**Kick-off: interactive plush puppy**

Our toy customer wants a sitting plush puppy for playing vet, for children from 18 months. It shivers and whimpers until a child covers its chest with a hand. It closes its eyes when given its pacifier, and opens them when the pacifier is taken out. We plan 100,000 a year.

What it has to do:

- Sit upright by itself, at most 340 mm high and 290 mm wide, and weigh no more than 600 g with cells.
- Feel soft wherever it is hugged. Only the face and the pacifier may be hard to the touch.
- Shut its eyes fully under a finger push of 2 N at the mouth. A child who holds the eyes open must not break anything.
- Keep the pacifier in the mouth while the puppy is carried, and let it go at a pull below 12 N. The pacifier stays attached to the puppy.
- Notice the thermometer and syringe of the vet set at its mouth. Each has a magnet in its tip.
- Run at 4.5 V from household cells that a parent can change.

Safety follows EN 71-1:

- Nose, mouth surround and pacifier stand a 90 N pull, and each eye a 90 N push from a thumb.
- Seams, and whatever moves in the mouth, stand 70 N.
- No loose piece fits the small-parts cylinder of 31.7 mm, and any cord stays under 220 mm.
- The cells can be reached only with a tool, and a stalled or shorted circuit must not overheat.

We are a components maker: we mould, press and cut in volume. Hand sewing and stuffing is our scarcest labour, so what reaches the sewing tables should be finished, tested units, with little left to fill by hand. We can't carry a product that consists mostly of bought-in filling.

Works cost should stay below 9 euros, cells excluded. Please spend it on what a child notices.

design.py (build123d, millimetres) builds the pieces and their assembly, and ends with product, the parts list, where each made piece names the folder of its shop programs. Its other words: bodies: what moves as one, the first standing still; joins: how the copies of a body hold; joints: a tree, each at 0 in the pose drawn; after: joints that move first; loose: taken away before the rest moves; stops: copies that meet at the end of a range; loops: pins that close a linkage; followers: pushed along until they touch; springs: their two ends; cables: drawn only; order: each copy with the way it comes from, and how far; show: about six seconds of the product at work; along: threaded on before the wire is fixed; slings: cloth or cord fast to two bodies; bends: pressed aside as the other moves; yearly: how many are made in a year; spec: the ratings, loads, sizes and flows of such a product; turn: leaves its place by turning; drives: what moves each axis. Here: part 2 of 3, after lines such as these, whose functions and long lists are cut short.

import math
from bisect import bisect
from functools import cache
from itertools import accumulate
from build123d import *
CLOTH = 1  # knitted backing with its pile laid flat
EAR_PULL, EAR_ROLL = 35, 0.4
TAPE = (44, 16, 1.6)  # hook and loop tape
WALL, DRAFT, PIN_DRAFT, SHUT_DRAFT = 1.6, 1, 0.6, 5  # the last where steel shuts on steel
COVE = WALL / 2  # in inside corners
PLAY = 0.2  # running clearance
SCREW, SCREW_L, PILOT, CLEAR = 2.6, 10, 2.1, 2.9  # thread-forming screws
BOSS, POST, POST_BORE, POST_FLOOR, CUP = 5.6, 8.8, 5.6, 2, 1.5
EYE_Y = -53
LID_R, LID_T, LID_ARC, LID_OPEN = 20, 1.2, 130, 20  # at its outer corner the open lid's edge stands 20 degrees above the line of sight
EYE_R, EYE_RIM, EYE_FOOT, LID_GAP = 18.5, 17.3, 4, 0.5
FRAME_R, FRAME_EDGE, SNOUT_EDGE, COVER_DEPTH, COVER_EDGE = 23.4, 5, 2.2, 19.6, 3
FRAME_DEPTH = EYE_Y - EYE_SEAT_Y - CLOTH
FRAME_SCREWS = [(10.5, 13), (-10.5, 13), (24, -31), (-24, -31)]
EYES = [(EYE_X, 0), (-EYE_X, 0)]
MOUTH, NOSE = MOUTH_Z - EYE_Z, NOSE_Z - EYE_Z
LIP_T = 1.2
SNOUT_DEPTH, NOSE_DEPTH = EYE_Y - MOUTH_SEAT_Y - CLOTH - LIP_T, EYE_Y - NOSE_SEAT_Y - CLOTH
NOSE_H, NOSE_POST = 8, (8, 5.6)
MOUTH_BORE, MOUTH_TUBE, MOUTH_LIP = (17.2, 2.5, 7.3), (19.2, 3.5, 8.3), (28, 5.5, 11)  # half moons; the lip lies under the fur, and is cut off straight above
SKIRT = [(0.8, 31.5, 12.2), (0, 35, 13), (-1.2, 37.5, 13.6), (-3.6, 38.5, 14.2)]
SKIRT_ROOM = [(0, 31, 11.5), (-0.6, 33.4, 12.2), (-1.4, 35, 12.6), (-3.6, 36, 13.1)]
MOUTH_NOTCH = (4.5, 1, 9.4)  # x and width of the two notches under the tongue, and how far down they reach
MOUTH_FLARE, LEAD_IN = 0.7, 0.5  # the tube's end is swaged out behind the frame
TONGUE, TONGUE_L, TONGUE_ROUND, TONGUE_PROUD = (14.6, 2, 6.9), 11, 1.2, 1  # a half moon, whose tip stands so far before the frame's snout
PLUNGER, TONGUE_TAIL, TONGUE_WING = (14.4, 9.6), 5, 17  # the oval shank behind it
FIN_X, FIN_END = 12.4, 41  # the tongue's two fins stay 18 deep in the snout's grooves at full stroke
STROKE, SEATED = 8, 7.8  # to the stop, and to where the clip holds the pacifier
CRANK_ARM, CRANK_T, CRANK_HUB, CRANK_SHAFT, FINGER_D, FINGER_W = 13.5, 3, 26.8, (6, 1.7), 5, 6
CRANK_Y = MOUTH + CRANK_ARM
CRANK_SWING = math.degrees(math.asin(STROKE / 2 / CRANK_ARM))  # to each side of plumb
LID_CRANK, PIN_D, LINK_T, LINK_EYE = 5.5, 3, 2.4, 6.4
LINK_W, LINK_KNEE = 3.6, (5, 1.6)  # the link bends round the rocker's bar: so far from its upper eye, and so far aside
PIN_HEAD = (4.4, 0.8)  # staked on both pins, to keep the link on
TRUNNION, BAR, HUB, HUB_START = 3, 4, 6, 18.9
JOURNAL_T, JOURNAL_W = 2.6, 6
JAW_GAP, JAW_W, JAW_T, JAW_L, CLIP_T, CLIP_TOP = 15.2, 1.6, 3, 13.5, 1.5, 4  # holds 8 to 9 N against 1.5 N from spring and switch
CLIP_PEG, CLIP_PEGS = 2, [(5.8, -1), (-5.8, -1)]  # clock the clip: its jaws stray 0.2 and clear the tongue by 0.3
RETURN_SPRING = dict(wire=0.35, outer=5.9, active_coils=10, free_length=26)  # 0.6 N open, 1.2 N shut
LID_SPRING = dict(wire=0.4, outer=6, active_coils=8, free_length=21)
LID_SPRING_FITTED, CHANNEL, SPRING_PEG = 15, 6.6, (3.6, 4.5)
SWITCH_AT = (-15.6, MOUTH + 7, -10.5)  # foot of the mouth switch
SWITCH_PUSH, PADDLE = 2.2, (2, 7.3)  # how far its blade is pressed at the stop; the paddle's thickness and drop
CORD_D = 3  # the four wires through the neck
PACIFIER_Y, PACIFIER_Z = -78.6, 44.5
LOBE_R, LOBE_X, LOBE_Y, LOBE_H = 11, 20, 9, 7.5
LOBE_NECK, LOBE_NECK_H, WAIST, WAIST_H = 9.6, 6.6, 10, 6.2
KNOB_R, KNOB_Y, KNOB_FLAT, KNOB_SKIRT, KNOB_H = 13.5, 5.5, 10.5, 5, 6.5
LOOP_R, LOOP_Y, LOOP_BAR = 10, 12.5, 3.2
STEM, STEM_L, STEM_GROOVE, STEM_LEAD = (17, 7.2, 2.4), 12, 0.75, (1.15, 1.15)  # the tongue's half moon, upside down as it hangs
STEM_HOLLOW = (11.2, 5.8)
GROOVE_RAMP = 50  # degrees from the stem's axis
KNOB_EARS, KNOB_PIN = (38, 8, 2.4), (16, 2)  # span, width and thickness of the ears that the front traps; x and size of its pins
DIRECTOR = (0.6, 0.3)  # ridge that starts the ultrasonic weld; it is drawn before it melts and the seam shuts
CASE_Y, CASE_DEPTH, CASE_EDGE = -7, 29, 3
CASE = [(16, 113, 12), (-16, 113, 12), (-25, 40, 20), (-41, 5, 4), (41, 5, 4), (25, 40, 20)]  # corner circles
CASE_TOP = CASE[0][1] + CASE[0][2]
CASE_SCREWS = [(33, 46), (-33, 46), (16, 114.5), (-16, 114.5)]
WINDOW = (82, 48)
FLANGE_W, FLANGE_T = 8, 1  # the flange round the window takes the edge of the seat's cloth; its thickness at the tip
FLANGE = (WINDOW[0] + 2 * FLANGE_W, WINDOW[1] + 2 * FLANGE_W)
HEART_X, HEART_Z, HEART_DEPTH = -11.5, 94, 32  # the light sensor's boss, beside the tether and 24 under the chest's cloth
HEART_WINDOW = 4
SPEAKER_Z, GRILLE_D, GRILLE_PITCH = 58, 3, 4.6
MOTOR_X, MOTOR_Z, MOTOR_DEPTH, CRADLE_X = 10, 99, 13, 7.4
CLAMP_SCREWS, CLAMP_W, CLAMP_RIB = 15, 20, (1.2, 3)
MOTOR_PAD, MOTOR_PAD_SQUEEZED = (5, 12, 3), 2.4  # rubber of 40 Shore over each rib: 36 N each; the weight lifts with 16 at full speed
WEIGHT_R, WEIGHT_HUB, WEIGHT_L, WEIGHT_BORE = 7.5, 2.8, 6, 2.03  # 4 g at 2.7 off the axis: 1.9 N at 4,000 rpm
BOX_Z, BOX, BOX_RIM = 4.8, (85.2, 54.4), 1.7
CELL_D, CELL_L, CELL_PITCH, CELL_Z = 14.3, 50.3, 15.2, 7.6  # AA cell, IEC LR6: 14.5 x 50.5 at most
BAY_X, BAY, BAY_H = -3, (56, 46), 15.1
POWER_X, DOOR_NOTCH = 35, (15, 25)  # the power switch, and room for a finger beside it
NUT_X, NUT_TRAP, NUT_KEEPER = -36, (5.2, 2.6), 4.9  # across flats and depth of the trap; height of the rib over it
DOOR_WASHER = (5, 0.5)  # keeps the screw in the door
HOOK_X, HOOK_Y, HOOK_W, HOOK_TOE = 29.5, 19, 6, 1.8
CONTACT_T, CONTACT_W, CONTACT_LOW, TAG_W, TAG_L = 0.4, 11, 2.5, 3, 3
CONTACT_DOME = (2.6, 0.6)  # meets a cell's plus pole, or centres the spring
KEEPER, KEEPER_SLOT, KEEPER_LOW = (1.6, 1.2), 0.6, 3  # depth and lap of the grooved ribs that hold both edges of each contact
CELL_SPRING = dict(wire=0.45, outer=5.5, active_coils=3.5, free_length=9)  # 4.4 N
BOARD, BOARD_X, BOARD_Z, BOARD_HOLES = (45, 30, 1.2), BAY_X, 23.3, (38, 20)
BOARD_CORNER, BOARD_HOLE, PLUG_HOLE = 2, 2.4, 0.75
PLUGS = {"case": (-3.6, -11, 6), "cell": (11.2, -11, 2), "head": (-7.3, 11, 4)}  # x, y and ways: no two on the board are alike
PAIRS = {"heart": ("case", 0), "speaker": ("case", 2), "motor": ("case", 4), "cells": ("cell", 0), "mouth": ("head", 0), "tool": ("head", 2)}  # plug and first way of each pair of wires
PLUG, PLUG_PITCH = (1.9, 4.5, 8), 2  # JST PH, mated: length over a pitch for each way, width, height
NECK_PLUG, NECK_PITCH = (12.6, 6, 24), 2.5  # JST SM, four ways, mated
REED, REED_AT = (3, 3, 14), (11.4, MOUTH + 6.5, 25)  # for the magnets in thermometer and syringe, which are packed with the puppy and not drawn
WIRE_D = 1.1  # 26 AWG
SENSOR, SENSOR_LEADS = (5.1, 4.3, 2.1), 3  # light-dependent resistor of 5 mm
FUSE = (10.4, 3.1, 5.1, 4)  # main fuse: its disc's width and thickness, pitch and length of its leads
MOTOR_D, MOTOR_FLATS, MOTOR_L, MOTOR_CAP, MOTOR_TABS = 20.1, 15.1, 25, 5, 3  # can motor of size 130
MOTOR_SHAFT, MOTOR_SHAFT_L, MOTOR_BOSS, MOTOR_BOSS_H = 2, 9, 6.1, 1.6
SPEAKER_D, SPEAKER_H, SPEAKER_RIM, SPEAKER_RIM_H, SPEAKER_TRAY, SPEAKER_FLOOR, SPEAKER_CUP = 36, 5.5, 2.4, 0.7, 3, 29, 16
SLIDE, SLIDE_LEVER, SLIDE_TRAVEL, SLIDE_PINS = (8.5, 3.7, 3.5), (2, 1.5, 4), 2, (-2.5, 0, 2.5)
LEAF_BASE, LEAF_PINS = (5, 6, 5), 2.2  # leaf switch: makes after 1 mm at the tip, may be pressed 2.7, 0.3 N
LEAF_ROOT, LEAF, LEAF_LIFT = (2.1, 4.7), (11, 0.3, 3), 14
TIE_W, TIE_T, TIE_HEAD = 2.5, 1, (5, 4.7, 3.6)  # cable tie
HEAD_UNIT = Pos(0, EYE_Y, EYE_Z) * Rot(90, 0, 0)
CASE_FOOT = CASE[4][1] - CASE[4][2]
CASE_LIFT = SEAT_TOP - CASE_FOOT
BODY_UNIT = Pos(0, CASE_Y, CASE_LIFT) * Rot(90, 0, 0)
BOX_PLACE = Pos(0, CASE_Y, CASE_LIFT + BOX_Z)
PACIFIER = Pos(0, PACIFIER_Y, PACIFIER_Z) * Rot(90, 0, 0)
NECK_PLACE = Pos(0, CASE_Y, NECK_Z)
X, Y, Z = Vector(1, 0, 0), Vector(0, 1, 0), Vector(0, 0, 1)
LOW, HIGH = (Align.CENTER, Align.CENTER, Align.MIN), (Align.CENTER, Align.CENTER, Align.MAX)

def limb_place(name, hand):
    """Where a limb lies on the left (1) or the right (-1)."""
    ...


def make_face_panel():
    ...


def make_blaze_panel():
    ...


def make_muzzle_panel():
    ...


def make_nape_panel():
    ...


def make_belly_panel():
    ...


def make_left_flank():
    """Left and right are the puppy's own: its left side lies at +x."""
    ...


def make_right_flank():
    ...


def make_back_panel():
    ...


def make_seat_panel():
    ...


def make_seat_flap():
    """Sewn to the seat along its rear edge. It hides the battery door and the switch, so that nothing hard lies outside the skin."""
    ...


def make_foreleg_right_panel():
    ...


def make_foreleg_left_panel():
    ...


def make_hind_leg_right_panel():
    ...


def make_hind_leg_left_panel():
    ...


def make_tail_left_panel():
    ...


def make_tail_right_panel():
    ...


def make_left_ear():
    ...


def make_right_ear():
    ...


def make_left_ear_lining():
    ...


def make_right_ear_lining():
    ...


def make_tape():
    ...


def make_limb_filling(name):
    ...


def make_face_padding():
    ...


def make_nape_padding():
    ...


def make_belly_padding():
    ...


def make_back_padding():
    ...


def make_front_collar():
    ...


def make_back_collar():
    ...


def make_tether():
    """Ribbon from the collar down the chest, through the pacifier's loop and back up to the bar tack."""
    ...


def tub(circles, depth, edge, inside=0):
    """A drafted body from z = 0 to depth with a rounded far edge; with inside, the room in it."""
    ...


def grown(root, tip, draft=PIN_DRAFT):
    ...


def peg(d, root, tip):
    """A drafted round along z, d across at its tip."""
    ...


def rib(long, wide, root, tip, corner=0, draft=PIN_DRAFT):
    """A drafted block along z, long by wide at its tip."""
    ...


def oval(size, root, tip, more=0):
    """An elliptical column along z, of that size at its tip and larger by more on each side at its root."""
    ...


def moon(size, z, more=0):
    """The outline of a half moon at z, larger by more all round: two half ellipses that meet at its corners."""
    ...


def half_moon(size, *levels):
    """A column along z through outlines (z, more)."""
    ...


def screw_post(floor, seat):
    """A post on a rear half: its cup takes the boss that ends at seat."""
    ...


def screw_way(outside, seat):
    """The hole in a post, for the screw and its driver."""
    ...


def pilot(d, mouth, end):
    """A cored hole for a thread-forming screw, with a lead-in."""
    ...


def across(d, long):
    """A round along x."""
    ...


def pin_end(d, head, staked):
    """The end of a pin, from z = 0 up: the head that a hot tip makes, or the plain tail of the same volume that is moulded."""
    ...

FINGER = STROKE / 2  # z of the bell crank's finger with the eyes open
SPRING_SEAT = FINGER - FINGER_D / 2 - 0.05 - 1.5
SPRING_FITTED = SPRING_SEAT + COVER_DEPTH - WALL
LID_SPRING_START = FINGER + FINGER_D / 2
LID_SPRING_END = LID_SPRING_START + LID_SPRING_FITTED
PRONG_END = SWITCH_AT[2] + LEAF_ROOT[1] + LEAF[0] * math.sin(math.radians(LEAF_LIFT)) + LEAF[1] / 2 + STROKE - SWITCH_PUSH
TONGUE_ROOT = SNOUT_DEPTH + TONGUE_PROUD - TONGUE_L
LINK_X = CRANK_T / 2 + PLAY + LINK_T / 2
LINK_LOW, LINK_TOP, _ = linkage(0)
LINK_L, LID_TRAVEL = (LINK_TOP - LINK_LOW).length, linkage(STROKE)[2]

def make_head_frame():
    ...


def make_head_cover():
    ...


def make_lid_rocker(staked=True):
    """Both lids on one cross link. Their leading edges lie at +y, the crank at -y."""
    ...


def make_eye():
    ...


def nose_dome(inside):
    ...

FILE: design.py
def make_nose():
    post_end = SNOUT_DEPTH - NOSE_DEPTH - CLOTH
    with BuildPart() as nose:
        add(nose_dome(0))
        add(nose_dome(WALL), mode=Mode.SUBTRACT)
        add(rib(*NOSE_POST, NOSE_H - WALL + 0.15, post_end, NOSE_POST[1] / 2 - 0.1))
        add(pilot(PILOT, post_end, NOSE_H - 2.5), mode=Mode.SUBTRACT)
    return nose.part


def skirt(rows):
    """The outside of the mouth socket's skirt, or the room in it for the snout's end. It runs on toward the nose."""
    return Solid.make_loft([moon((wide, wide, below), z) for z, wide, below in rows], True)


def make_mouth_socket(staked=True):
    """Its lip and skirt lie under the muzzle's cloth; the lip shows only below the tongue. The end of its tube is swaged into the frame's countersink, which also leads the tongue in."""
    (x, wide, low), (span, above, below) = MOUTH_NOTCH, MOUTH_LIP
    with BuildPart() as socket:
        add(skirt([(LIP_T, span, below), *SKIRT]))
        add(skirt(SKIRT_ROOM), mode=Mode.SUBTRACT)
        split(bisect_by=Plane((0, above, LIP_T), X, Y.rotate(Axis.X, DRAFT)), keep=Keep.BOTTOM)
        if staked:
            add(half_moon(MOUTH_TUBE, (-WALL, MOUTH_FLARE), (MOUTH_FLARE - WALL, 0), (0, 0)))
            add(half_moon(MOUTH_BORE, (-WALL, LEAD_IN), (LEAD_IN - WALL, 0)), mode=Mode.SUBTRACT)
        else:
            add(half_moon(MOUTH_TUBE, (-WALL - (MOUTH_FLARE ** 2 - LEAD_IN ** 2) / 2, 0), (0, 0)))
        add(half_moon(MOUTH_BORE, (-2 * WALL, 0), (LIP_T - 0.3, 0), (LIP_T, 0.3)), mode=Mode.SUBTRACT)
        with Locations((x, -low / 2), (-x, -low / 2)):  # two notches in the lower lip
            Box(wide, low, LIP_T, align=LOW, mode=Mode.SUBTRACT)
    return socket.part


def make_stem_clip():
    """Two sprung jaws behind the mouth, which drop into the grooves of the pacifier's stem. Its origin is the nose screw."""
    reach, out = NOSE - MOUTH, JAW_GAP / 2 + JAW_W
    with BuildPart() as clip:
        with BuildSketch() as plate:
            with Locations((0, CLIP_TOP)):
                Rectangle(2 * out, reach + CLIP_TOP + 2.2, align=(Align.CENTER, Align.MAX))
            fillet(plate.vertices().group_by(Axis.Y)[-1], 0.6)
            with Locations((0, JAW_L - reach)):
                RectangleRounded(JAW_GAP, reach + 5, 2, align=(Align.CENTER, Align.MAX), mode=Mode.SUBTRACT)
            Circle(CLEAR / 2, mode=Mode.SUBTRACT)
            with Locations(*CLIP_PEGS):
                Circle(CLIP_PEG / 2 + 0.05, mode=Mode.SUBTRACT)
        extrude(amount=-JAW_T)
        with Locations((0, 0, -CLIP_T)):
            Box(JAW_GAP, 2 * reach, JAW_T, align=HIGH, mode=Mode.SUBTRACT)
    return clip.part


def make_tongue_plunger():
    """Its origin lies on its axis, in the frame's parting. The crank's finger lies in a channel, between a wall and the lid spring."""
    tip, floor = SNOUT_DEPTH + TONGUE_PROUD, FRAME_DEPTH - WALL
    level = Plane((0, 0, 0), X, Y)  # sketches on it: x across, y to the back
    prong = 2 * (TONGUE_WING + SWITCH_AT[0])
    with BuildPart() as plunger:
        with BuildSketch(Plane.XY.offset(LEAD_IN - TONGUE_TAIL)):
            Ellipse(PLUNGER[0] / 2, PLUNGER[1] / 2)
        extrude(amount=TONGUE_ROOT + 1.5 + TONGUE_TAIL - LEAD_IN)
        add(oval([size - 2 * LEAD_IN for size in PLUNGER], LEAD_IN - TONGUE_TAIL, -TONGUE_TAIL, LEAD_IN))
        add(half_moon(TONGUE, (TONGUE_ROOT, 0), (tip - TONGUE_ROUND, 0)))
        add(Solid.make_loft([moon(TONGUE, tip - TONGUE_ROUND * (1 - math.sin(t)), TONGUE_ROUND * (math.cos(t) - 1))
                             for t in (k * math.pi / 8 for k in range(5))]))  # rounded tip
        with BuildSketch(level) as flat:  # fins that guide it, wings that stop it both ways, and the prong for the switch
            with Locations((0, -(floor + FIN_END) / 2)):
                Rectangle(2 * FIN_X, FIN_END - floor)
            chamfer(flat.vertices().group_by(Axis.Y)[0], 1)
            with Locations((0, -(floor + STROKE) / 2)):
                Rectangle(2 * TONGUE_WING, floor - STROKE)
            with Locations((SWITCH_AT[0], -(PRONG_END + floor) / 2)):
                Rectangle(prong, floor - PRONG_END)
        extrude(amount=WALL / 2, both=True)
        with Locations(level.location * Pos(SWITCH_AT[0], -PRONG_END - PADDLE[0] / 2)):
            add(rib(prong - 0.2, PADDLE[0] - 0.2, 0, -PADDLE[1]))
        pockets = ((-TONGUE_TAIL - 3, SPRING_SEAT, CHANNEL, -CHANNEL / 2), (SPRING_SEAT + 1.5, LID_SPRING_END, CHANNEL, -CHANNEL / 2),
                   (SPRING_SEAT - 1, FINGER, CHANNEL, RETURN_SPRING["outer"] / 2), (LID_SPRING_END + 1.5, TONGUE_ROOT, 9, -2.8), (TONGUE_ROOT + 1.6, tip - 2.2, 8, -4))
        for z0, z1, wide, bed in pockets:
            with Locations(level.location * Pos(0, -(z0 + z1) / 2)):
                add(rib(wide, z1 - z0, PLUNGER[1] / 2 + 1, bed, 0.5), mode=Mode.SUBTRACT)
        add(peg_window(), mode=Mode.SUBTRACT)
        add(peg(SPRING_PEG[0], LID_SPRING_END + 0.5, LID_SPRING_END - SPRING_PEG[1]))
    return plunger.part


def peg_window():
    """The opening under the lid spring's peg, through which the mould forms its underside."""
    wide, long = SPRING_PEG[0] + 0.4, SPRING_PEG[1] + 0.5
    return Plane((0, 0, LID_SPRING_END + 0.1 - long / 2), X, Y).location * rib(wide, long, -PLUNGER[1], 0, draft=SHUT_DRAFT)


def make_bell_crank(staked=True):
    """The finger points to -y, the arm for the link to +x; z is its axis."""
    with BuildPart() as crank:
        with BuildSketch(Plane.XY.offset(-CRANK_T / 2)):
            Polygon((-2.8, 0), (-1.1, -CRANK_ARM), (1.1, -CRANK_ARM), (2.6, -2.6), (CRANK_ARM, -2), (CRANK_ARM, 2), (0, 2.8), align=None)
            Circle(3.2)
            with Locations((CRANK_ARM, 0)):
                Circle(FINGER_D / 2)
        extrude(amount=CRANK_T)
        with Locations((0, -CRANK_ARM)):
            Cylinder(FINGER_D / 2, FINGER_W)
        with BuildSketch():  # nib that keeps the end of the lid spring
            SlotCenterPoint((-FINGER_D / 2 + 0.5, -CRANK_ARM), (-FINGER_D / 2 - 0.2, -CRANK_ARM), 1.6)
        extrude(amount=1, both=True)
        add([rib(*CRANK_SHAFT[::turn], 0, side * CRANK_HUB / 2) for side in (1, -1) for turn in (1, -1)])  # cross-ribbed shaft
        Cylinder(TRUNNION / 2, CRANK_HUB + 2 * (JOURNAL_T + PLAY))
        with Locations((CRANK_ARM, 0, CRANK_T / 2)):
            Cylinder(PIN_D / 2, LINK_T + 2 * PLAY, align=LOW)
        chamfer(crank.edges().group_by(Axis.Z)[0] + crank.edges().group_by(Axis.Z)[-1], 0.3)
        with Locations((CRANK_ARM, 0, LINK_X + LINK_T / 2 + PLAY)):
            add(pin_end(PIN_D, PIN_HEAD, staked))
        with Locations((0, -CRANK_ARM)):
            Cylinder(1, FINGER_W, mode=Mode.SUBTRACT)
    return crank.part


def make_link():
    with BuildPart() as link:
        with BuildSketch():
            spine = [(0, 0), (LINK_L - LINK_KNEE[0], -LINK_KNEE[1]), (LINK_L, 0)]
            Polygon(*[(x, y + side * LINK_W / 2) for side in (-1, 1) for x, y in spine[::-side]], align=None)
            with Locations((0, 0), (LINK_L, 0)):
                Circle(LINK_EYE / 2)
                Circle((PIN_D + PLAY) / 2, mode=Mode.SUBTRACT)
        extrude(amount=LINK_T / 2, both=True)
        chamfer(link.edges().filter_by(GeomType.CIRCLE).filter_by(lambda e: e.radius < PIN_D * 0.6), 0.3)
    return link.part


def coil(spring, fitted):
    with BuildPart() as tube:
        Cylinder(spring["outer"] / 2, fitted, align=LOW)
        Cylinder(spring["outer"] / 2 - spring["wire"], fitted, align=LOW, mode=Mode.SUBTRACT)
    return tube.part


def make_return_spring():
    return coil(RETURN_SPRING, SPRING_FITTED)


def make_lid_spring():
    return coil(LID_SPRING, LID_SPRING_FITTED)


# ---- Pacifier

GROOVE_L = JAW_T + STROKE - SEATED + 0.4
GROOVE_Z = SEATED - STEM_L - TONGUE_PROUD - WALL - JAW_T + GROOVE_L / 2  # the jaws' rear edges meet the foot of its ramps when the pacifier is seated
GROOVE_FLANK = 1 / math.tan(math.radians(GROOVE_RAMP))


def bulge(half, high):
    """The radius of an arc of that half chord and height."""
    return (half ** 2 + high ** 2) / (2 * high)


def bone(inside=0):
    """Four domed lobes, a bar between the two of each end, and the waist."""
    lobe, neck, waist = bulge(LOBE_R, LOBE_H), bulge(LOBE_NECK, LOBE_NECK_H), bulge(WAIST, WAIST_H)
    with BuildPart() as body:
        with Locations((0, 0, WAIST_H - waist)):
            Cylinder(waist - inside, 2 * LOBE_X, rotation=(0, 90, 0))
        with Locations(*[(x, 0, LOBE_NECK_H - neck) for x in (LOBE_X, -LOBE_X)]):
            Cylinder(neck - inside, 2 * LOBE_Y, rotation=(90, 0, -90))
        with Locations(*[(x, y, LOBE_H - lobe) for x in (LOBE_X, -LOBE_X) for y in (LOBE_Y, -LOBE_Y)]):
            Sphere(lobe - inside)
        split(bisect_by=Plane.XY)
    return body.part


def bone_outline(inside=0):
    with BuildSketch() as outline:
        Rectangle(2 * LOBE_X, 2 * (WAIST - inside))
        with Locations((LOBE_X, 0), (-LOBE_X, 0)):
            Rectangle(2 * (LOBE_NECK - inside), 2 * LOBE_Y)
        with GridLocations(2 * LOBE_X, 2 * LOBE_Y, 2, 2):
            Circle(LOBE_R - inside)
    return outline.sketch


def knob_outline(more=0):
    with BuildSketch() as outline:
        with Locations((0, KNOB_Y)):
            Circle(KNOB_R + more)
        with Locations((0, KNOB_FLAT + more)):
            Rectangle(40, 20, align=(Align.CENTER, Align.MIN), mode=Mode.SUBTRACT)
    return outline.sketch


def make_pacifier_front():
    with BuildPart() as front:
        with BuildSketch(Plane.YZ):  # front half of the loop
            with Locations((LOOP_Y + LOOP_R, 0)):
                Circle(LOOP_BAR)
                Rectangle(2 * LOOP_BAR, LOOP_BAR, align=(Align.CENTER, Align.MAX), mode=Mode.SUBTRACT)
        revolve(axis=Axis((0, LOOP_Y, 0), Z))
        add(bone())
        add(bone(WALL), mode=Mode.SUBTRACT)
        extrude(knob_outline(0.2), LOBE_H + 1, mode=Mode.SUBTRACT)
        with GridLocations(2 * KNOB_PIN[0], 0, 2, 1):  # ribs that come down on the knob's ears, and pins through them
            add([rib(1, KNOB_EARS[1], WAIST_H - 1.2, KNOB_EARS[2] + 0.05), peg(KNOB_PIN[1], WAIST_H - 1.2, 0.2)])
    return front.part


def director(outline):
    """A ridge of V section, half a wall inside outline(0)."""
    wide, high = DIRECTOR
    outer, inner = (Solid.make_loft([outline((WALL + side * wide) / 2).wire(), Pos(0, 0, high) * outline(WALL / 2 + side * 0.1).wire()], True) for side in (-1, 1))
    return outer.cut(inner)


def directors():
    """Ridges under the middle of the rims of front, loop and knob."""
    with BuildPart() as ridges:
        add([director(bone_outline), director(lambda inside: Sketch([Face(Wire.make_circle(LOOP_R + WALL / 2 - inside, Plane((0, LOOP_Y, 0))))]))])
        extrude(knob_outline(0.4), WALL, mode=Mode.SUBTRACT)
        add(director(lambda inside: knob_outline(-inside)))
    return ridges.solids()


def stem_hollow(more=0):
    return Pos(0, (STEM[1] - STEM[2]) / 2) * oval([size + 2 * more for size in STEM_HOLLOW], WALL, WALL - STEM_L - more, 0.2)


def make_pacifier_back():
    """Back plate with the hollow stem. Its origin is the stem's root. The horn bears on its flat side, one wall from the seam."""
    with BuildPart() as back:
        with BuildSketch():
            with Locations((0, LOOP_Y)):
                Circle(LOOP_R + LOOP_BAR)
                Circle(LOOP_R - LOOP_BAR, mode=Mode.SUBTRACT)
            add([bone_outline(), knob_outline()])
        extrude(amount=WALL)
        with BuildSketch(Plane.XY.offset(WALL)):  # spigots that locate the front and the knob
            with GridLocations(2 * LOBE_X + 3, 2 * LOBE_Y + 3, 2, 2):
                Circle(LOBE_R - WALL - 3)
                Circle(LOBE_R - WALL - 4.2, mode=Mode.SUBTRACT)
            add(knob_outline(-WALL - 0.2))
            add(knob_outline(-WALL - 1.4), mode=Mode.SUBTRACT)
        extrude(amount=1 + DIRECTOR[1])
        with Locations((0, 0, WALL)):
            add(directors())
        add(half_moon(STEM, (0, 0), (STEM_LEAD[0] - STEM_L, -0.15), (-STEM_L, -0.15 - STEM_LEAD[1])))
        add(stem_hollow(), mode=Mode.SUBTRACT)
        for side in (1, -1):
            with BuildSketch(Plane.XZ):  # grooves for the clip's jaws
                x, flat = STEM[0] / 2 - STEM_GROOVE, GROOVE_L / 2
                corners = ((x, -flat), (x + 1, -flat - GROOVE_FLANK), (x + 1, flat + GROOVE_FLANK), (x, flat))
                Polygon(*[(side * u, GROOVE_Z + v) for u, v in corners[::side]], align=None)
            extrude(amount=STEM[1], both=True, mode=Mode.SUBTRACT)
    return back.part


def knob(inside=0):
    with BuildPart() as body:
        with BuildSketch(Plane.YZ):
            with BuildLine():
                r, top = KNOB_R - 0.1 - inside, KNOB_SKIRT + KNOB_H - inside
                Polyline((KNOB_Y, top), (KNOB_Y, 0), (KNOB_Y + r + grown(0, KNOB_SKIRT), 0), (KNOB_Y + r, KNOB_SKIRT))
                Spline((KNOB_Y + r, KNOB_SKIRT), (KNOB_Y + 0.7 * r, top - 0.29 * (top - KNOB_SKIRT)), (KNOB_Y, top), tangents=((-0.02, 1), (-1, 0)))
            make_face()
        revolve(axis=Axis((0, KNOB_Y, 0), Z))
        split(bisect_by=Plane((0, KNOB_FLAT - inside, 0), X, Y.rotate(Axis.X, 2 * DRAFT)), keep=Keep.BOTTOM)
    return body.part


def make_pacifier_knob():
    with BuildPart() as cap:
        add(knob())
        with BuildSketch():  # ears that reach under the front
            RectangleRounded(*KNOB_EARS[:2], 2)
            with GridLocations(2 * KNOB_PIN[0], 0, 2, 1):
                Circle((KNOB_PIN[1] + PLAY) / 2, mode=Mode.SUBTRACT)
        extrude(amount=KNOB_EARS[2])
        add(knob(WALL), mode=Mode.SUBTRACT)
    return cap.part


# ---- Body unit. The case halves: x to the right, y up from the floor, z forward

def case_openings(side):
    """The window for the battery box, and the notch for the wires to the head."""
    return [Pos(0, 2) * rib(WINDOW[0] - 0.6, 3.4, 0, side * WINDOW[1] / 2), Pos(0, CASE_TOP) * Rot(0, 0, 90) * across(CORD_D + 0.2, 3 * WALL)]


def case_outside():
    """The outside of the front half. The flange lies flush with its foot, and is coved into its walls."""
    tip = FLANGE[1] / 2
    with BuildPart() as body:
        with Locations((0, CASE_FOOT + grown(0, tip, DRAFT) + FLANGE_T / 2)):
            add(rib(FLANGE[0] - 2 * grown(0, tip, DRAFT), FLANGE_T, 0, tip, draft=DRAFT))
        fillet(body.edges().filter_by(Axis.Y).group_by(Axis.Z)[-1], FLANGE_W)
        add(tub(CASE, CASE_DEPTH, CASE_EDGE))
        fillet(body.edges(Select.NEW).filter_by(lambda e: e.center().Z > WALL), COVE)
    return body.part


def case_half(side):
    """The shell of the front (1) or rear (-1) half, with the window and the ledges that take the battery box."""
    floor = side * (CASE_DEPTH - WALL)
    with BuildPart() as half:
        add(case_outside() if side > 0 else case_outside().mirror(Plane.XY))
        add(tub(CASE, side * CASE_DEPTH, CASE_EDGE, WALL), mode=Mode.SUBTRACT)
        add(case_openings(side), mode=Mode.SUBTRACT)
        with Locations((0, BOX_Z + 1.5 * WALL + 0.25, floor)):
            Box(BAY[0], WALL, 2, align=HIGH if side > 0 else LOW)
    return half.part


def can(long):
    """The motor's section along x. Its flats are relieved, so that it wedges on its round shoulders."""
    with BuildPart() as body:
        with BuildSketch(Plane.YZ):
            Circle(MOTOR_D / 2)
            Rectangle(MOTOR_D + 1, MOTOR_FLATS + 0.6, mode=Mode.INTERSECT)
        extrude(amount=long / 2, both=True)
    return body.part


GRILLE = [(GRILLE_PITCH * (i + j / 2), SPEAKER_Z + GRILLE_PITCH * j * math.sqrt(3) / 2)
          for i in range(-3, 4) for j in range(-3, 4) if abs(i + j) < 4]
CLAMP_BOSSES = [(0, MOTOR_Z + side * CLAMP_SCREWS) for side in (1, -1)]
SENSOR_FACE = HEART_DEPTH - 1
BOSS_L = 9
TIE_X, TIE_Z = -(CORD_D + TIE_T) / 2, CASE_TOP - WALL - 2.6  # the head of the cable tie


def make_case_front():
    floor = CASE_DEPTH - WALL
    with BuildPart() as cradle:
        with Locations((CRADLE_X, 0), (-CRADLE_X, 0)):
            add(rib(1.4, MOTOR_D + 4, floor + 0.5, MOTOR_DEPTH))
        with Locations((0, 0, MOTOR_DEPTH)):
            add(can(MOTOR_L), mode=Mode.SUBTRACT)
        with Locations((MOTOR_X + 0.9, 0), (MOTOR_X - MOTOR_L - 0.9, 0)):  # end stops
            add(rib(1.4, 10, floor + 0.5, MOTOR_DEPTH + 4))
    with BuildPart() as front:
        add(case_half(1))
        with Locations(*CASE_SCREWS):
            add([peg(POST, floor + 0.5, BOSS_L), peg(BOSS, BOSS_L, 0)])
            add([peg(POST_BORE, CASE_DEPTH, BOSS_L + WALL), pilot(PILOT, 0, BOSS_L + WALL)], mode=Mode.SUBTRACT)
        with Locations(*CLAMP_BOSSES):
            add(peg(BOSS, floor + 0.5, MOTOR_DEPTH))
            add(pilot(PILOT, MOTOR_DEPTH, floor - 1), mode=Mode.SUBTRACT)
        with Locations((0, MOTOR_Z)):
            add(cradle.solids())
        with Locations((HEART_X, HEART_Z)):  # the light sensor goes in from inside, up to a window
            add(peg(POST, CASE_DEPTH - 0.5, HEART_DEPTH))
            add([peg(SENSOR[0] + PLAY, floor, SENSOR_FACE), peg(HEART_WINDOW, HEART_DEPTH, SENSOR_FACE)], mode=Mode.SUBTRACT)
        for high, outer, inner in ((1, SPEAKER_D / 2 + PLAY, SPEAKER_D / 2 - SPEAKER_RIM), (3, SPEAKER_D / 2 + 1.4, SPEAKER_D / 2 + PLAY)):
            with BuildSketch(Plane.XY.offset(floor)):  # seat and rim for the speaker
                with Locations((0, SPEAKER_Z)):
                    Circle(outer)
                    Circle(inner, mode=Mode.SUBTRACT)
            extrude(amount=-high)
        with Locations(*[(x, y, floor) for x, y in GRILLE]):
            Cylinder(GRILLE_D / 2, WALL, align=LOW, mode=Mode.SUBTRACT)
    return front.part


def make_case_rear():
    with BuildPart() as rear:
        add(case_half(-1))
        with Locations(*CASE_SCREWS):
            add(screw_post(WALL - CASE_DEPTH, 0))
            add(screw_way(-CASE_DEPTH, 0), mode=Mode.SUBTRACT)
        with Locations((NUT_X - 0.6, BOX_Z + NUT_KEEPER + 6)):  # keeps the door's nut in its trap
            add(rib(WALL, 12, WALL - CASE_DEPTH - 0.5, 0))
        with Locations(*[(TIE_X + side * (TIE_HEAD[0] / 2 + 0.8), TIE_Z + 0.6) for side in (1, -1)]):  # keep the tie from twisting the wires
            add(rib(1.2, 4.6, WALL - CASE_DEPTH - 0.5, -CORD_D))
        fillet(rear.edges(Select.NEW).filter_by(lambda e: e.length > CASE_DEPTH / 2), COVE)
    return rear.part


def make_motor_clamp():
    """A ribbed bridge over the motor. Its feet are screwed hard on their bosses, and a rubber pad over each rib of the cradle presses the can into it."""
    wide, high = MOTOR_D + 0.5, MOTOR_FLATS / 2 + MOTOR_PAD_SQUEEZED
    with BuildPart() as clamp:
        add(rib(2 * CLAMP_W, wide + 2 * WALL, 0, -high - POST_FLOOR))
        Box(2 * CLAMP_W, 2 * CLAMP_SCREWS + 10, POST_FLOOR, align=HIGH)
        with GridLocations(2 * CRADLE_X, 0, 2, 1):
            add(rib(CLAMP_RIB[0], wide + 2 * WALL - 0.4, -high, -high - POST_FLOOR - CLAMP_RIB[1]))
        add(rib(3 * CLAMP_W, wide, 0, -high), mode=Mode.SUBTRACT)
        add(rib(CLAMP_W, 2 * CLAMP_SCREWS + 7, 0, -MOTOR_D, 5), mode=Mode.INTERSECT)
        with Locations((0, CLAMP_SCREWS), (0, -CLAMP_SCREWS)):
            Cylinder(CLEAR / 2, 10, mode=Mode.SUBTRACT)
    return clamp.part


def make_motor_pad():
    with BuildPart() as pad:
        with BuildSketch():
            RectangleRounded(*MOTOR_PAD[:2], 1)
        extrude(amount=MOTOR_PAD[2])
    return pad.part

def weight_outline():
    with BuildSketch() as outline:
        Circle(WEIGHT_R)
        Rectangle(2 * WEIGHT_R, WEIGHT_R, align=(Align.CENTER, Align.MAX), mode=Mode.INTERSECT)
        Circle(WEIGHT_HUB)
        fillet(outline.vertices().filter_by_position(Axis.Y, -0.01, 0.01), 0.8)
    return outline.sketch


def make_shiver_weight():
    with BuildPart() as weight:
        extrude(weight_outline(), WEIGHT_L)
        Cylinder(WEIGHT_BORE / 2, WEIGHT_L, align=LOW, mode=Mode.SUBTRACT)
    return weight.part


# Contacts: end of the bay (1 at +x), y of the tag, and whether it bridges two cells
CONTACTS = [(-1, -CELL_PITCH / 2, True), (1, CELL_PITCH / 2, True), (1, -CELL_PITCH, False), (-1, CELL_PITCH, False)]
CELL_SPRING_FITTED = BAY[0] - 2 * CONTACT_T - CONTACT_DOME[1] - CELL_L
BOARD_SCREWS = [(BOARD_X + i * BOARD_HOLES[0] / 2, j * BOARD_HOLES[1] / 2) for i in (1, -1) for j in (1, -1)]
ROOF = BAY_H + WALL
DOOR_EDGE = HOOK_X + (WALL + HOOK_TOE) / 2


def make_battery_box():
    """It opens downward. Its origin is the middle of the face that the door lies on."""
    deep, lap = KEEPER
    with BuildPart() as keepers:  # each contact slides up into a groove at either edge
        with GridLocations(BAY[0] - deep + 1, 0, 2, 1):
            add(rib(deep + 1, BAY[1] + 1, BAY_H + 0.5, KEEPER_LOW))
        for end, y, bridge in CONTACTS:
            wide = CONTACT_W + CELL_PITCH * bridge
            with Locations((end * (BAY[0] - KEEPER_SLOT) / 2, y)):
                add([rib(KEEPER_SLOT, wide + 2 * PLAY, 0, BAY_H), rib(4 * deep, wide - 2 * lap, 0, BAY_H + 1)], mode=Mode.SUBTRACT)
    with BuildPart() as bay:
        add(rib(*BAY, 0, BAY_H))
        fillet(bay.edges().group_by(Axis.Z)[-1].filter_by(Axis.X), COVE)
    with BuildPart() as box:
        with BuildSketch():
            RectangleRounded(*BOX, 4)
        extrude(amount=WALL)
        with BuildSketch():  # rails beside the door, which stand on the case's ledges
            with GridLocations(0, WINDOW[1] + 2, 1, 2):
                Rectangle(BOX[0] - 8, 1.4)
        extrude(amount=-BOX_RIM)
        with Locations((BAY_X, 0)):
            add(rib(BAY[0] + 2 * WALL, BAY[1] + 2 * WALL, 0.5, ROOF, 0.5 + WALL))
            fillet(box.edges().group_by(Axis.Z)[-1], WALL - PLAY)
            add(bay.part, mode=Mode.SUBTRACT)
        with Locations((BAY_X, CELL_PITCH / 2), (BAY_X, -CELL_PITCH / 2)):  # ribs between the cells
            add(rib(BAY[0] - 2.4, 1.1, BAY_H + 0.5, BAY_H - 4.5))
        with Locations((BAY_X, 0)):
            add(keepers.solids())
        with BuildSketch(Plane.XY.offset(WALL)):  # pocket for the power switch
            with Locations((POWER_X, 0)):
                RectangleRounded(SLIDE[1] + 2.8, SLIDE[0] + 2.8, 1)
                Rectangle(SLIDE[1] + 0.3, SLIDE[0] + 0.3, mode=Mode.SUBTRACT)
        extrude(amount=2.8)
        with Locations(*BOARD_SCREWS):
            add(peg(4.8, ROOF - 0.5, BOARD_Z))
            add(pilot(1.8, BOARD_Z, ROOF - 0.7), mode=Mode.SUBTRACT)
        with BuildSketch(Plane.XY.offset(WALL)):  # trap for the door's nut
            with Locations((NUT_X, 0)):
                Circle(4.5)
                RegularPolygon(NUT_TRAP[0] / 2, 6, major_radius=False, mode=Mode.SUBTRACT)
        extrude(amount=NUT_TRAP[1])
        with Locations((NUT_X, 0)):
            Cylinder(DOOR_WASHER[0] / 2 + PLAY, DOOR_WASHER[1], align=LOW, mode=Mode.SUBTRACT)
        with BuildSketch():
            with Locations((NUT_X, 0)):
                Circle(CLEAR / 2)
            with Locations((HOOK_X + 0.1, HOOK_Y), (HOOK_X + 0.1, -HOOK_Y)):
                Rectangle(WALL + HOOK_TOE + 0.4, HOOK_W + 0.4)
            with Locations((POWER_X, 0)):
                Rectangle(SLIDE_LEVER[1] + 1, SLIDE_LEVER[0] + SLIDE_TRAVEL + 1)
        extrude(amount=WALL, mode=Mode.SUBTRACT)
        with BuildSketch(Plane.XY.offset(BAY_H)):
            with Locations(*[(BAY_X + end * (BAY[0] - 1) / 2, y) for end, y, _ in CONTACTS]):
                Rectangle(1, TAG_W + 0.2)
        extrude(amount=WALL, mode=Mode.SUBTRACT)
    return box.part


def make_battery_door():
    edge = DOOR_EDGE
    with BuildPart() as door:
        with BuildSketch():
            with Locations(((edge + NUT_X - 2) / 2, 0)):
                RectangleRounded(edge - NUT_X + 2, WINDOW[1] - 0.6, 1)
            with Locations((NUT_X, 0)):
                Circle(3)
                Circle(CLEAR / 2, mode=Mode.SUBTRACT)
            with Locations((POWER_X, 0)):
                RectangleRounded(*DOOR_NOTCH, 1, mode=Mode.SUBTRACT)
        extrude(amount=-WALL)
        for y in (HOOK_Y, -HOOK_Y):
            with BuildSketch(Plane.XZ.offset(-y)):  # hooks: up through the box, then slid over it
                Polygon((edge - WALL, 0), (edge, 0), (edge, WALL + PLAY), (edge + HOOK_TOE - 0.4, WALL + PLAY), (edge + HOOK_TOE, WALL + 0.5),
                        (edge + HOOK_TOE, 3.2), (edge - WALL, 3.2), align=None)
            extrude(amount=HOOK_W / 2, both=True)
    return door.part


def contact_outline(bridge, top):
    """The flat plate, with its tag up to top."""
    with BuildSketch() as outline:
        with Locations((0, (CONTACT_LOW + BAY_H) / 2)):
            RectangleRounded(CONTACT_W + CELL_PITCH * bridge, BAY_H - CONTACT_LOW, 1.5)
        with Locations((0, BAY_H - 1)):
            Rectangle(TAG_W, top - BAY_H + 1, align=(Align.CENTER, Align.MIN))
    return outline.sketch


def contact_domes(bridge):
    return [(side * CELL_PITCH / 2, CELL_Z) for side in (1, -1)] if bridge else [(0, CELL_Z)]


def contact_plate(bridge, top):
    """The plate as it is stamped, with a dome in line with each cell."""
    d, high = CONTACT_DOME
    with BuildPart() as plate:
        extrude(contact_outline(bridge, top), CONTACT_T)
        for level, mode in ((CONTACT_T, Mode.ADD), (0, Mode.SUBTRACT)):
            with Locations(*[(x, y, level) for x, y in contact_domes(bridge)]):
                Cone(d / 2 + high, d / 2, high, align=LOW, mode=mode)
    return plate.part


def contact(bridge):
    """Its tag goes up through the roof of the bay and is folded over on it."""
    r = CONTACT_T
    with BuildPart() as plate:
        add(contact_plate(bridge, ROOF - r))
        with BuildSketch(Plane.YZ):
            with Locations((ROOF - r, CONTACT_T + r)):
                Circle(r + CONTACT_T)
                Circle(r, mode=Mode.SUBTRACT)
                Rectangle(1, 1, align=(Align.MIN, Align.MAX), mode=Mode.INTERSECT)
            with Locations((ROOF, CONTACT_T + r)):
                Rectangle(CONTACT_T, TAG_L - 1, align=(Align.MIN, Align.MIN))
        extrude(amount=TAG_W / 2, both=True)
    return plate.part


def make_bridge_contact():
    return contact(True)


def make_end_contact():
    return contact(False)


def make_cell_spring():
    return coil(CELL_SPRING, CELL_SPRING_FITTED)


def make_main_board():
    with BuildPart() as board:
        with BuildSketch():
            RectangleRounded(*BOARD[:2], BOARD_CORNER)
            with GridLocations(*BOARD_HOLES, 2, 2):
                Circle(BOARD_HOLE / 2, mode=Mode.SUBTRACT)
            for x, y, ways in PLUGS.values():
                with Locations((x, y)), GridLocations(PLUG_PITCH, 0, ways, 1):
                    Circle(PLUG_HOLE / 2, mode=Mode.SUBTRACT)
        extrude(amount=BOARD[2])
    return board.part


# ---- Bought parts

def motor_section(width, top, length):
    with BuildSketch(Plane.XY.offset(top)) as outline:
        Circle(width / 2)
        Rectangle(width + 1, MOTOR_FLATS + width - MOTOR_D, mode=Mode.INTERSECT)
    return extrude(outline.sketch, -length)


def make_motor():
    with BuildPart() as motor:
        add(motor_section(MOTOR_D, 0, MOTOR_L - MOTOR_CAP))
        fillet(motor.faces().sort_by(Axis.Z)[-1].edges(), 0.9)
        add(motor_section(MOTOR_D - 1, MOTOR_CAP - MOTOR_L, MOTOR_CAP))
        Cylinder(MOTOR_BOSS / 2, MOTOR_BOSS_H, align=LOW)
        Cylinder(MOTOR_SHAFT / 2 + 0.02, 2 * MOTOR_BOSS_H + 2, mode=Mode.SUBTRACT)
        with Locations((0, 0, -MOTOR_L)):
            Cylinder(MOTOR_BOSS / 2, MOTOR_TABS / 2, align=HIGH)  # rear bearing
        with Locations((-MOTOR_D / 3, 0, -MOTOR_L), (MOTOR_D / 3, 0, -MOTOR_L)):
            Box(0.4, 2, MOTOR_TABS, align=HIGH)  # terminals
    return motor.part


def make_motor_shaft():
    with BuildPart() as shaft:
        with Locations((0, 0, -MOTOR_BOSS_H - 0.9)):
            Cylinder(MOTOR_SHAFT / 2, MOTOR_SHAFT_L + MOTOR_BOSS_H + 0.9, align=LOW)
        chamfer(shaft.edges().group_by(Axis.Z)[-1], 0.2)
    return shaft.part


def make_speaker():
    a, b, g = SPEAKER_D / 2 - SPEAKER_RIM, SPEAKER_FLOOR / 2, -SPEAKER_RIM_H
    with BuildPart() as speaker:
        with BuildSketch(Plane.XZ):  # gasket, basket, magnet cup and cone
            Polygon((0, -SPEAKER_H), (SPEAKER_CUP / 2, -SPEAKER_H), (SPEAKER_CUP / 2, -SPEAKER_TRAY - 0.5), (b + 0.4, -SPEAKER_TRAY - 0.5),
                    (a - 0.3, g - 0.5), (SPEAKER_D / 2, g - 0.5), (SPEAKER_D / 2, 0), (a, 0), (a, g), (a - 3, g), (6, -2.2), (3, -1.1), (0, -0.8), align=None)
        revolve(axis=Axis.Z)
        with Locations((0, -(SPEAKER_FLOOR + SPEAKER_CUP) / 4, -SPEAKER_TRAY - 0.5)):
            Box(6, 5.9, 0.8, align=HIGH)  # solder pads
    return speaker.part


def make_power_switch():
    long, wide, high = SLIDE
    with BuildPart() as body:
        Box(long - 0.4, wide - 0.4, high, align=LOW)
        with Locations((0, 0, 0.8)):
            Box(long, wide, high - 0.8, align=LOW)
        with Locations((0, 0, high)):
            Box(SLIDE_LEVER[0] + SLIDE_TRAVEL + 0.2, SLIDE_LEVER[1] + 0.2, 2, mode=Mode.SUBTRACT)
        with Locations(*[(x, 0, -1.2) for x in SLIDE_PINS]):
            Box(0.6, 0.4, 4)
    return body.part


def make_power_lever():
    with BuildPart() as lever:
        with Locations((-SLIDE_TRAVEL / 2, 0, SLIDE[2] - 0.95)):
            Box(*SLIDE_LEVER[:2], SLIDE_LEVER[2] + 0.95, align=LOW)
    return lever.part


def make_mouth_switch():
    """Base of the leaf switch, its foot on y = 0 and its terminals below."""
    long, high, wide = LEAF_BASE
    with BuildPart() as base:
        with Locations((0, high / 2)):
            Box(long, high, wide)
        chamfer(base.edges().filter_by(Axis.Z), 0.3)
        with Locations(LEAF_ROOT):
            Cylinder(0.65, LEAF[2] + 0.2, mode=Mode.SUBTRACT)
        with Locations(*[(side * LEAF_PINS / 2, -1.75) for side in (1, -1)]):
            Box(0.3, 3.5, 1.2)
    return base.part


def make_mouth_blade():
    with BuildPart() as blade:
        with Locations(Location((*LEAF_ROOT, 0), (0, 0, LEAF_LIFT))):
            Cylinder(0.6, LEAF[2])
            Box(*LEAF, align=(Align.MIN, Align.CENTER, Align.CENTER))
    return blade.part


def make_heart_sensor():
    with BuildPart() as sensor:
        Cylinder(SENSOR[0] / 2, SENSOR[2], align=LOW)
        Box(*SENSOR, align=LOW, mode=Mode.INTERSECT)
        with Locations((1.7, 0), (-1.7, 0)):
            Cylinder(0.25, SENSOR_LEADS, align=HIGH)
    return sensor.part


def make_tool_sensor():
    with BuildPart() as capsule:
        Box(*REED, align=LOW)
        fillet(capsule.edges().filter_by(Axis.Z), 0.5)
    return capsule.part


def make_main_fuse():
    """Coated disc on two leads. Its origin is the foot of the lead that stands on the cells' plus contact."""
    wide, thick, pitch, long = FUSE
    with BuildPart() as fuse:
        with Locations((pitch / 2, 0, long + wide / 2)):
            Cylinder(wide / 2, thick, rotation=(90, 0, 0))
        with Locations((0, 0), (pitch, 0)):
            Cylinder(0.3, long + 1.5, align=LOW)
        with Locations((-0.3, 0)):  # the solder round its foot, on the flat of the contact's tag
            Box(TAG_L - 1.2, TAG_W - 0.2, 0.6, align=LOW)
    return fuse.part


def make_connector(name):
    """Keyed header with its plug in it; the origin lies in the middle of its row of pins."""
    ways = PLUGS[name][2]
    long, wide, high = PLUG[0] + ways * PLUG_PITCH, *PLUG[1:]
    with BuildPart() as connector:
        with Locations((0, -0.55)):
            Box(long, wide, 6, align=LOW)
            Box(long - 0.1, wide - 0.6, high, align=LOW)
        with Locations((0, 1.7, 2)):
            Box(1.4, 1, 4, align=LOW, mode=Mode.SUBTRACT)  # keyway
        with GridLocations(PLUG_PITCH, 0, ways, 1):
            Box(0.5, 0.5, 3.4, align=HIGH)
    return connector.part


def make_screw(d, length, head, high, point):
    """Pan head screw with a cross recess."""
    with BuildPart() as screw:
        with BuildSketch(Plane.XZ):
            Polygon((0, -length), (d / 2 - min(point, 0.4 * d), -length), (d / 2, point - length), (d / 2, 0), (head / 2, 0), (head / 2, high / 2),
                    (head / 3, high), (0, high), align=None)
        revolve(axis=Axis.Z)
        with Locations(Location((0, 0, high)), Location((0, 0, high), (0, 0, 90))):
            Box(head / 2, 0.5, high, mode=Mode.SUBTRACT)
    return screw.part


def make_neck_connector():
    """Keyed plug, latched in its socket; the wires leave at both ends of z."""
    long, wide, high = NECK_PLUG
    with BuildPart() as connector:
        with Locations((0, 0, -high / 2)):
            Box(long, wide, 0.6 * high, align=LOW)
            Box(long - 1.6, wide - 1.6, high, align=LOW)
        with Locations((0, wide / 2, 2)):
            Box(4, 4, high / 2)  # latch
    return connector.part


def make_nut():
    with BuildPart() as nut:
        with BuildSketch():
            RegularPolygon(2.5, 6, major_radius=False)
            Circle(1.25, mode=Mode.SUBTRACT)
        extrude(amount=2)
    return nut.part


def make_door_washer():
    with BuildPart() as washer:
        Cylinder(DOOR_WASHER[0] / 2, DOOR_WASHER[1], align=LOW)
        Cylinder(1.25, DOOR_WASHER[1], align=LOW, mode=Mode.SUBTRACT)
    return washer.part


def make_cable_tie():
    """Drawn closed round the four wires, which run along y, its tail cut flush."""
    r = CORD_D / 2
    with BuildPart() as tie:
        with Locations((TIE_X, 0, -r - TIE_HEAD[2] / 2)):
            Box(*TIE_HEAD)
            fillet(tie.edges().filter_by(Axis.Z), 1)
            fillet(tie.faces().sort_by(Axis.Z)[0].edges(), TIE_T / 3)
            Box(2 * TIE_T, TIE_W + 0.6, TIE_HEAD[2], mode=Mode.SUBTRACT)  # slot for the tail
            Box(TIE_T, TIE_W, TIE_HEAD[2])
        with BuildSketch(Plane.XZ):
            Circle(r + TIE_T)
            Rectangle(r + TIE_T, r + TIE_T, align=(Align.MAX, Align.MAX))
            Circle(r, mode=Mode.SUBTRACT)
            Rectangle(r, r, align=(Align.MAX, Align.MAX), mode=Mode.SUBTRACT)
        extrude(amount=TIE_W / 2, both=True)
    return tie.part


def make_cell():
    with BuildPart() as cell:
        Cylinder(CELL_D / 2, CELL_L - 1.2, align=LOW)
        chamfer(cell.edges().filter_by(GeomType.CIRCLE), 0.4)
        Cylinder(2.55, CELL_L, align=LOW)
    return cell.part


# ---- Places of the copies

CRANK_PLACE = HEAD_UNIT * Pos(0, CRANK_Y) * Rot(-CRANK_SWING, 0, 0) * Rot(0, 90, 0)
LINK_PLACE = HEAD_UNIT * Plane((LINK_X, LINK_LOW.X, LINK_LOW.Y), (0, LINK_TOP.X - LINK_LOW.X, LINK_TOP.Y - LINK_LOW.Y), X).location
SWITCH_PLACE = HEAD_UNIT * Plane(SWITCH_AT, -Y, -X).location
REED_PLACE = HEAD_UNIT * Pos(*REED_AT) * Rot(0, -DRAFT, 0)
MOTOR_PLACE = BODY_UNIT * Plane((MOTOR_X, MOTOR_Z, MOTOR_DEPTH), Y, X).location
SPEAKER_PLACE = BODY_UNIT * Pos(0, SPEAKER_Z, CASE_DEPTH - WALL - 1)
SENSOR_PLACE = BODY_UNIT * Pos(HEART_X, HEART_Z, SENSOR_FACE - SENSOR[2])
BOARD_PLACE = BOX_PLACE * Pos(BOARD_X, 0, BOARD_Z)
POWER_PLACE = BOX_PLACE * Plane((POWER_X, 0, WALL + SLIDE[2]), Y, -Z).location
CONTACT_PLACES = [BOX_PLACE * Plane((BAY_X + end * BAY[0] / 2, y, 0), Y * -end, X * -end).location for end, y, _ in CONTACTS]
CELL_PLACES = [BOX_PLACE * Plane((BAY_X - way * (BAY[0] / 2 - CONTACT_T), k * CELL_PITCH, CELL_Z), Z, X * way).location for k, way in ((-1, 1), (0, -1), (1, 1))]
FUSE_PLACE = BOX_PLACE * Pos(BAY_X + BAY[0] / 2 - 1.5, CONTACTS[2][1], ROOF + CONTACT_T)  # its free lead hangs beside the bay
PLUG_PLACES = {name: BOARD_PLACE * Pos(x, y, BOARD[2]) for name, (x, y, _) in PLUGS.items()}
LEFT_EAR, RIGHT_EAR = Rot(0, 90 - EAR_PULL, 0), Rot(0, 0, 180) * Rot(0, 90 - EAR_PULL, 0)
FLIP = Rot(180, 0, 0)


def spot(place, *point):
    return [round(v, 3) for v in (place * Pos(*point)).position]


if __name__ == "__main__":
    screw, board_screw = make_screw(SCREW, SCREW_L, 4.9, 2.1, 2), make_screw(2.2, 8, 4.2, 1.8, 1.7)
    eye, cell, cell_spring, motor_pad = make_eye(), make_cell(), make_cell_spring(), make_motor_pad()
    bridge, end_contact, arm_filling, leg_filling = make_bridge_contact(), make_end_contact(), make_limb_filling("arm"), make_limb_filling("leg")
    assembly = Compound(children=[
        Location() * make_belly_panel(),  # Belly panel-1
        Location() * make_left_flank(),  # Left flank-1
        Location() * make_right_flank(),  # Right flank-1
        Location() * make_back_panel(),  # Back panel-1
        Pos(0, 0, CLOTH) * make_seat_panel(),  # Seat panel-1
        Pos(0, CASE_Y) * make_seat_flap(),  # Seat flap-1
        Pos(BAY_X, CASE_Y, CLOTH) * make_tape(),  # Loop tape-1
        Pos(BAY_X, CASE_Y, CLOTH + TAPE[2]) * make_tape(),  # Hook tape-1
        Location() * make_belly_padding(),  # Belly padding-1
        Location() * make_back_padding(),  # Back padding-1
        Location() * make_face_panel(),  # Face panel-1
        Location() * make_blaze_panel(),  # Blaze panel-1
        Location() * make_muzzle_panel(),  # Muzzle panel-1
        Location() * make_nape_panel(),  # Nape panel-1
        Location() * make_face_padding(),  # Face padding-1
        Location() * make_nape_padding(),  # Nape padding-1
        LEFT_EAR * make_left_ear(),  # Left ear-1
        LEFT_EAR * make_left_ear_lining(),  # Left ear lining-1
        RIGHT_EAR * make_right_ear(),  # Right ear-1
        RIGHT_EAR * make_right_ear_lining(),  # Right ear lining-1
        *[limb_place("arm", hand) * make_foreleg_right_panel() for hand in (1, -1)],  # Foreleg right panel
        *[limb_place("arm", hand) * make_foreleg_left_panel() for hand in (1, -1)],  # Foreleg left panel
        *[limb_place("arm", hand) * arm_filling for hand in (1, -1)],  # Foreleg filling
        *[limb_place("leg", hand) * make_hind_leg_right_panel() for hand in (1, -1)],  # Hind leg right panel
        *[limb_place("leg", hand) * make_hind_leg_left_panel() for hand in (1, -1)],  # Hind leg left panel
        *[limb_place("leg", hand) * leg_filling for hand in (1, -1)],  # Hind leg filling
        limb_place("tail", 1) * make_tail_right_panel(),  # Tail right panel-1
        limb_place("tail", 1) * make_tail_left_panel(),  # Tail left panel-1
        limb_place("tail", 1) * make_limb_filling("tail"),  # Tail filling-1
        Location() * make_front_collar(),  # Front collar-1
        Location() * make_back_collar(),  # Back collar-1
        Location() * make_tether(),  # Tether-1
        PACIFIER * make_pacifier_back(),  # Pacifier back-1
        PACIFIER * Pos(0, 0, WALL + DIRECTOR[1]) * make_pacifier_front(),  # Pacifier front-1
        PACIFIER * Pos(0, 0, WALL + DIRECTOR[1]) * make_pacifier_knob(),  # Pacifier knob-1
        HEAD_UNIT * make_head_frame(),  # Head frame-1
        HEAD_UNIT * make_head_cover(),  # Head cover-1
        *[HEAD_UNIT * Pos(x, y) * eye for x, y in EYES],  # Eye
        HEAD_UNIT * Rot(90 - LID_OPEN, 0, 0) * make_lid_rocker(),  # Lid rocker-1
        HEAD_UNIT * Pos(0, NOSE, NOSE_DEPTH + CLOTH) * make_nose(),  # Nose-1
        HEAD_UNIT * Pos(0, MOUTH, SNOUT_DEPTH) * make_mouth_socket(),  # Mouth socket-1
        HEAD_UNIT * Pos(0, NOSE, SNOUT_DEPTH - WALL) * make_stem_clip(),  # Stem clip-1
        HEAD_UNIT * Pos(0, MOUTH) * make_tongue_plunger(),  # Tongue plunger-1
        HEAD_UNIT * Pos(0, MOUTH, WALL - COVER_DEPTH) * make_return_spring(),  # Return spring-1
        HEAD_UNIT * Pos(0, MOUTH, LID_SPRING_START) * make_lid_spring(),  # Lid spring-1
        CRANK_PLACE * make_bell_crank(),  # Bell crank-1
        LINK_PLACE * make_link(),  # Link-1
        SWITCH_PLACE * make_mouth_switch(),  # Mouth switch-1
        SWITCH_PLACE * make_mouth_blade(),  # Mouth switch blade-1
        REED_PLACE * make_tool_sensor(),  # Tool sensor-1
        HEAD_UNIT * Pos(0, NOSE, SNOUT_DEPTH - WALL - CLIP_T) * FLIP * screw,  # Screw-1
        *[HEAD_UNIT * Pos(x, y, EYE_FOOT - POST_FLOOR) * FLIP * screw for x, y in EYES],  # Screw
        *[HEAD_UNIT * Pos(x, y, -POST_FLOOR) * FLIP * screw for x, y in FRAME_SCREWS],  # Screw
        BODY_UNIT * make_case_front(),  # Case front-1
        BODY_UNIT * make_case_rear(),  # Case rear-1
        MOTOR_PLACE * make_motor(),  # Shiver motor-1
        MOTOR_PLACE * make_motor_shaft(),  # Motor shaft-1
        MOTOR_PLACE * Pos(0, 0, MOTOR_BOSS_H + 1) * Rot(0, 0, -90) * make_shiver_weight(),  # Shiver weight-1
        BODY_UNIT * Pos(0, MOTOR_Z, MOTOR_DEPTH) * make_motor_clamp(),  # Motor clamp-1
        *[BODY_UNIT * Pos(x, MOTOR_Z, MOTOR_DEPTH - MOTOR_FLATS / 2 - MOTOR_PAD_SQUEEZED) * motor_pad for x in (CRADLE_X, -CRADLE_X)],  # Motor pad
        *[BODY_UNIT * Pos(x, y, MOTOR_DEPTH - POST_FLOOR) * FLIP * screw for x, y in CLAMP_BOSSES],  # Screw
        *[BODY_UNIT * Pos(x, y, -POST_FLOOR) * FLIP * screw for x, y in CASE_SCREWS],  # Screw
        SPEAKER_PLACE * make_speaker(),  # Speaker-1
        SENSOR_PLACE * make_heart_sensor(),  # Heart sensor-1
        BODY_UNIT * Pos(0, TIE_Z) * make_cable_tie(),  # Cable tie-1
        NECK_PLACE * make_neck_connector(),  # Neck connector-1
        BOX_PLACE * make_battery_box(),  # Battery box-1
        BOX_PLACE * make_battery_door(),  # Battery door-1
        BOX_PLACE * Pos(NUT_X, 0, WALL) * make_nut(),  # Door nut-1
        BOX_PLACE * Pos(NUT_X, 0) * make_door_washer(),  # Door washer-1
        BOX_PLACE * Pos(NUT_X, 0, -WALL) * FLIP * make_screw(2.5, 6, 5, 2.1, 0.3),  # Door screw-1
        *[place * bridge for place in CONTACT_PLACES[:2]],  # Bridge contact
        *[place * end_contact for place in CONTACT_PLACES[2:]],  # End contact
        FUSE_PLACE * make_main_fuse(),  # Main fuse-1
        *[place * cell_spring for place in CELL_PLACES],  # Cell spring
        *[place * Pos(0, 0, CELL_SPRING_FITTED) * cell for place in CELL_PLACES],  # Cell
        BOARD_PLACE * make_main_board(),  # Main board-1
        PLUG_PLACES["case"] * make_connector("case"),  # Case connector-1
        PLUG_PLACES["cell"] * make_connector("cell"),  # Cell connector-1
        PLUG_PLACES["head"] * make_connector("head"),  # Head connector-1
        POWER_PLACE * make_power_switch(),  # Power switch-1
        POWER_PLACE * make_power_lever(),  # Power switch lever-1
        *[BOX_PLACE * Pos(x, y, BOARD_Z + BOARD[2]) * board_screw for x, y in BOARD_SCREWS],  # Board screw
    ])


# ---- The product

BROWN, WHITE, PINK = "#b36b30 fabric", "#f4f1ee fabric", "#e0958c fabric"
FIBRE_DENSITY = 0.022  # g/cm3, as it is blown in
LEFT, RIGHT, BACK, FRONT, UP, DOWN = [1, 0, 0], [-1, 0, 0], [0, 1, 0], [0, -1, 0], [0, 0, 1], [0, 0, -1]
CLEAR_OF_PAWS = 55
AT_TONGUE = PACIFIER_Y - (EYE_Y - SNOUT_DEPTH - TONGUE_PROUD - STEM_L)  # how far forward of its hanging place the pacifier's stem meets the tongue


def made(material, finish, *names, **more):
    return {name: {"folder": name.lower().replace(" ", "_"), "material": material, "finish": finish, **more} for name in names}


def fibre(name, cm3):
    return {name: {"bought": "polyester fibre filling, blown in", "material": "felt", "finish": "white fabric", "grams": round(cm3 * FIBRE_DENSITY, 1)}}


def copies(name, first, last):
    return [f"{name}-{k}" for k in range(first, last + 1)]


def put(names, way=None, travel=30, **more):
    return {"put": [names] if isinstance(names, str) else names, **({"from": way, "travel": travel} if way else {}), **more}


def limb_way(name, hand, axis):
    place = limb_place(name, hand)
    return [round(v, 3) for v in (place * Pos(axis)).position - place.position]


LIMB_COPIES = [("Foreleg", "arm", 1, 1), ("Foreleg", "arm", -1, 2), ("Hind leg", "leg", 1, 1), ("Hind leg", "leg", -1, 2), ("Tail", "tail", 1, 1)]
CONNECTORS = [f"{name.capitalize()} connector-1" for name in PLUGS]
LIMB_SEAMS = {"Foreleg-1": "Belly panel-1", "Foreleg-2": "Belly panel-1", "Hind leg-1": "Left flank-1", "Hind leg-2": "Right flank-1", "Tail-1": "Back panel-1"}


def plug(name, pin):
    """Where a wire of that pair leaves its plug."""
    which, first = PAIRS[name]
    return spot(PLUG_PLACES[which], (first + (pin > 0) - (PLUGS[which][2] - 1) / 2) * PLUG_PITCH, 0, PLUG[2])


def lead(name, pin, colour, *way):
    """A wire from its plug on the board, by points and directions, to its terminal."""
    return {"d": WIRE_D, "finish": f"{colour} plastic", "through": [["body", plug(name, pin), UP], *[["body", list(p), list(v)] for p, v in way]]}


def neck_way(side, pin):
    """x of a wire in the neck's connector."""
    return (side + pin / 2) * NECK_PITCH


def neck_lead(name, side, pin):
    """One wire of a pair that leaves the case through the tie and the notch, up to the connector in the neck."""
    x, y, top = side * WIRE_D / 2, CASE_Y + pin * WIRE_D / 2, CASE_LIFT + CASE_TOP
    return lead(name, pin, "grey" if pin < 0 else "black", ((x, y + 9, 94), UP), ((x, y, CASE_LIFT + TIE_Z - 3), UP), ((x, y, top + 2), UP),
                (spot(NECK_PLACE, neck_way(side, pin), 0, -NECK_PLUG[2] / 2), UP))
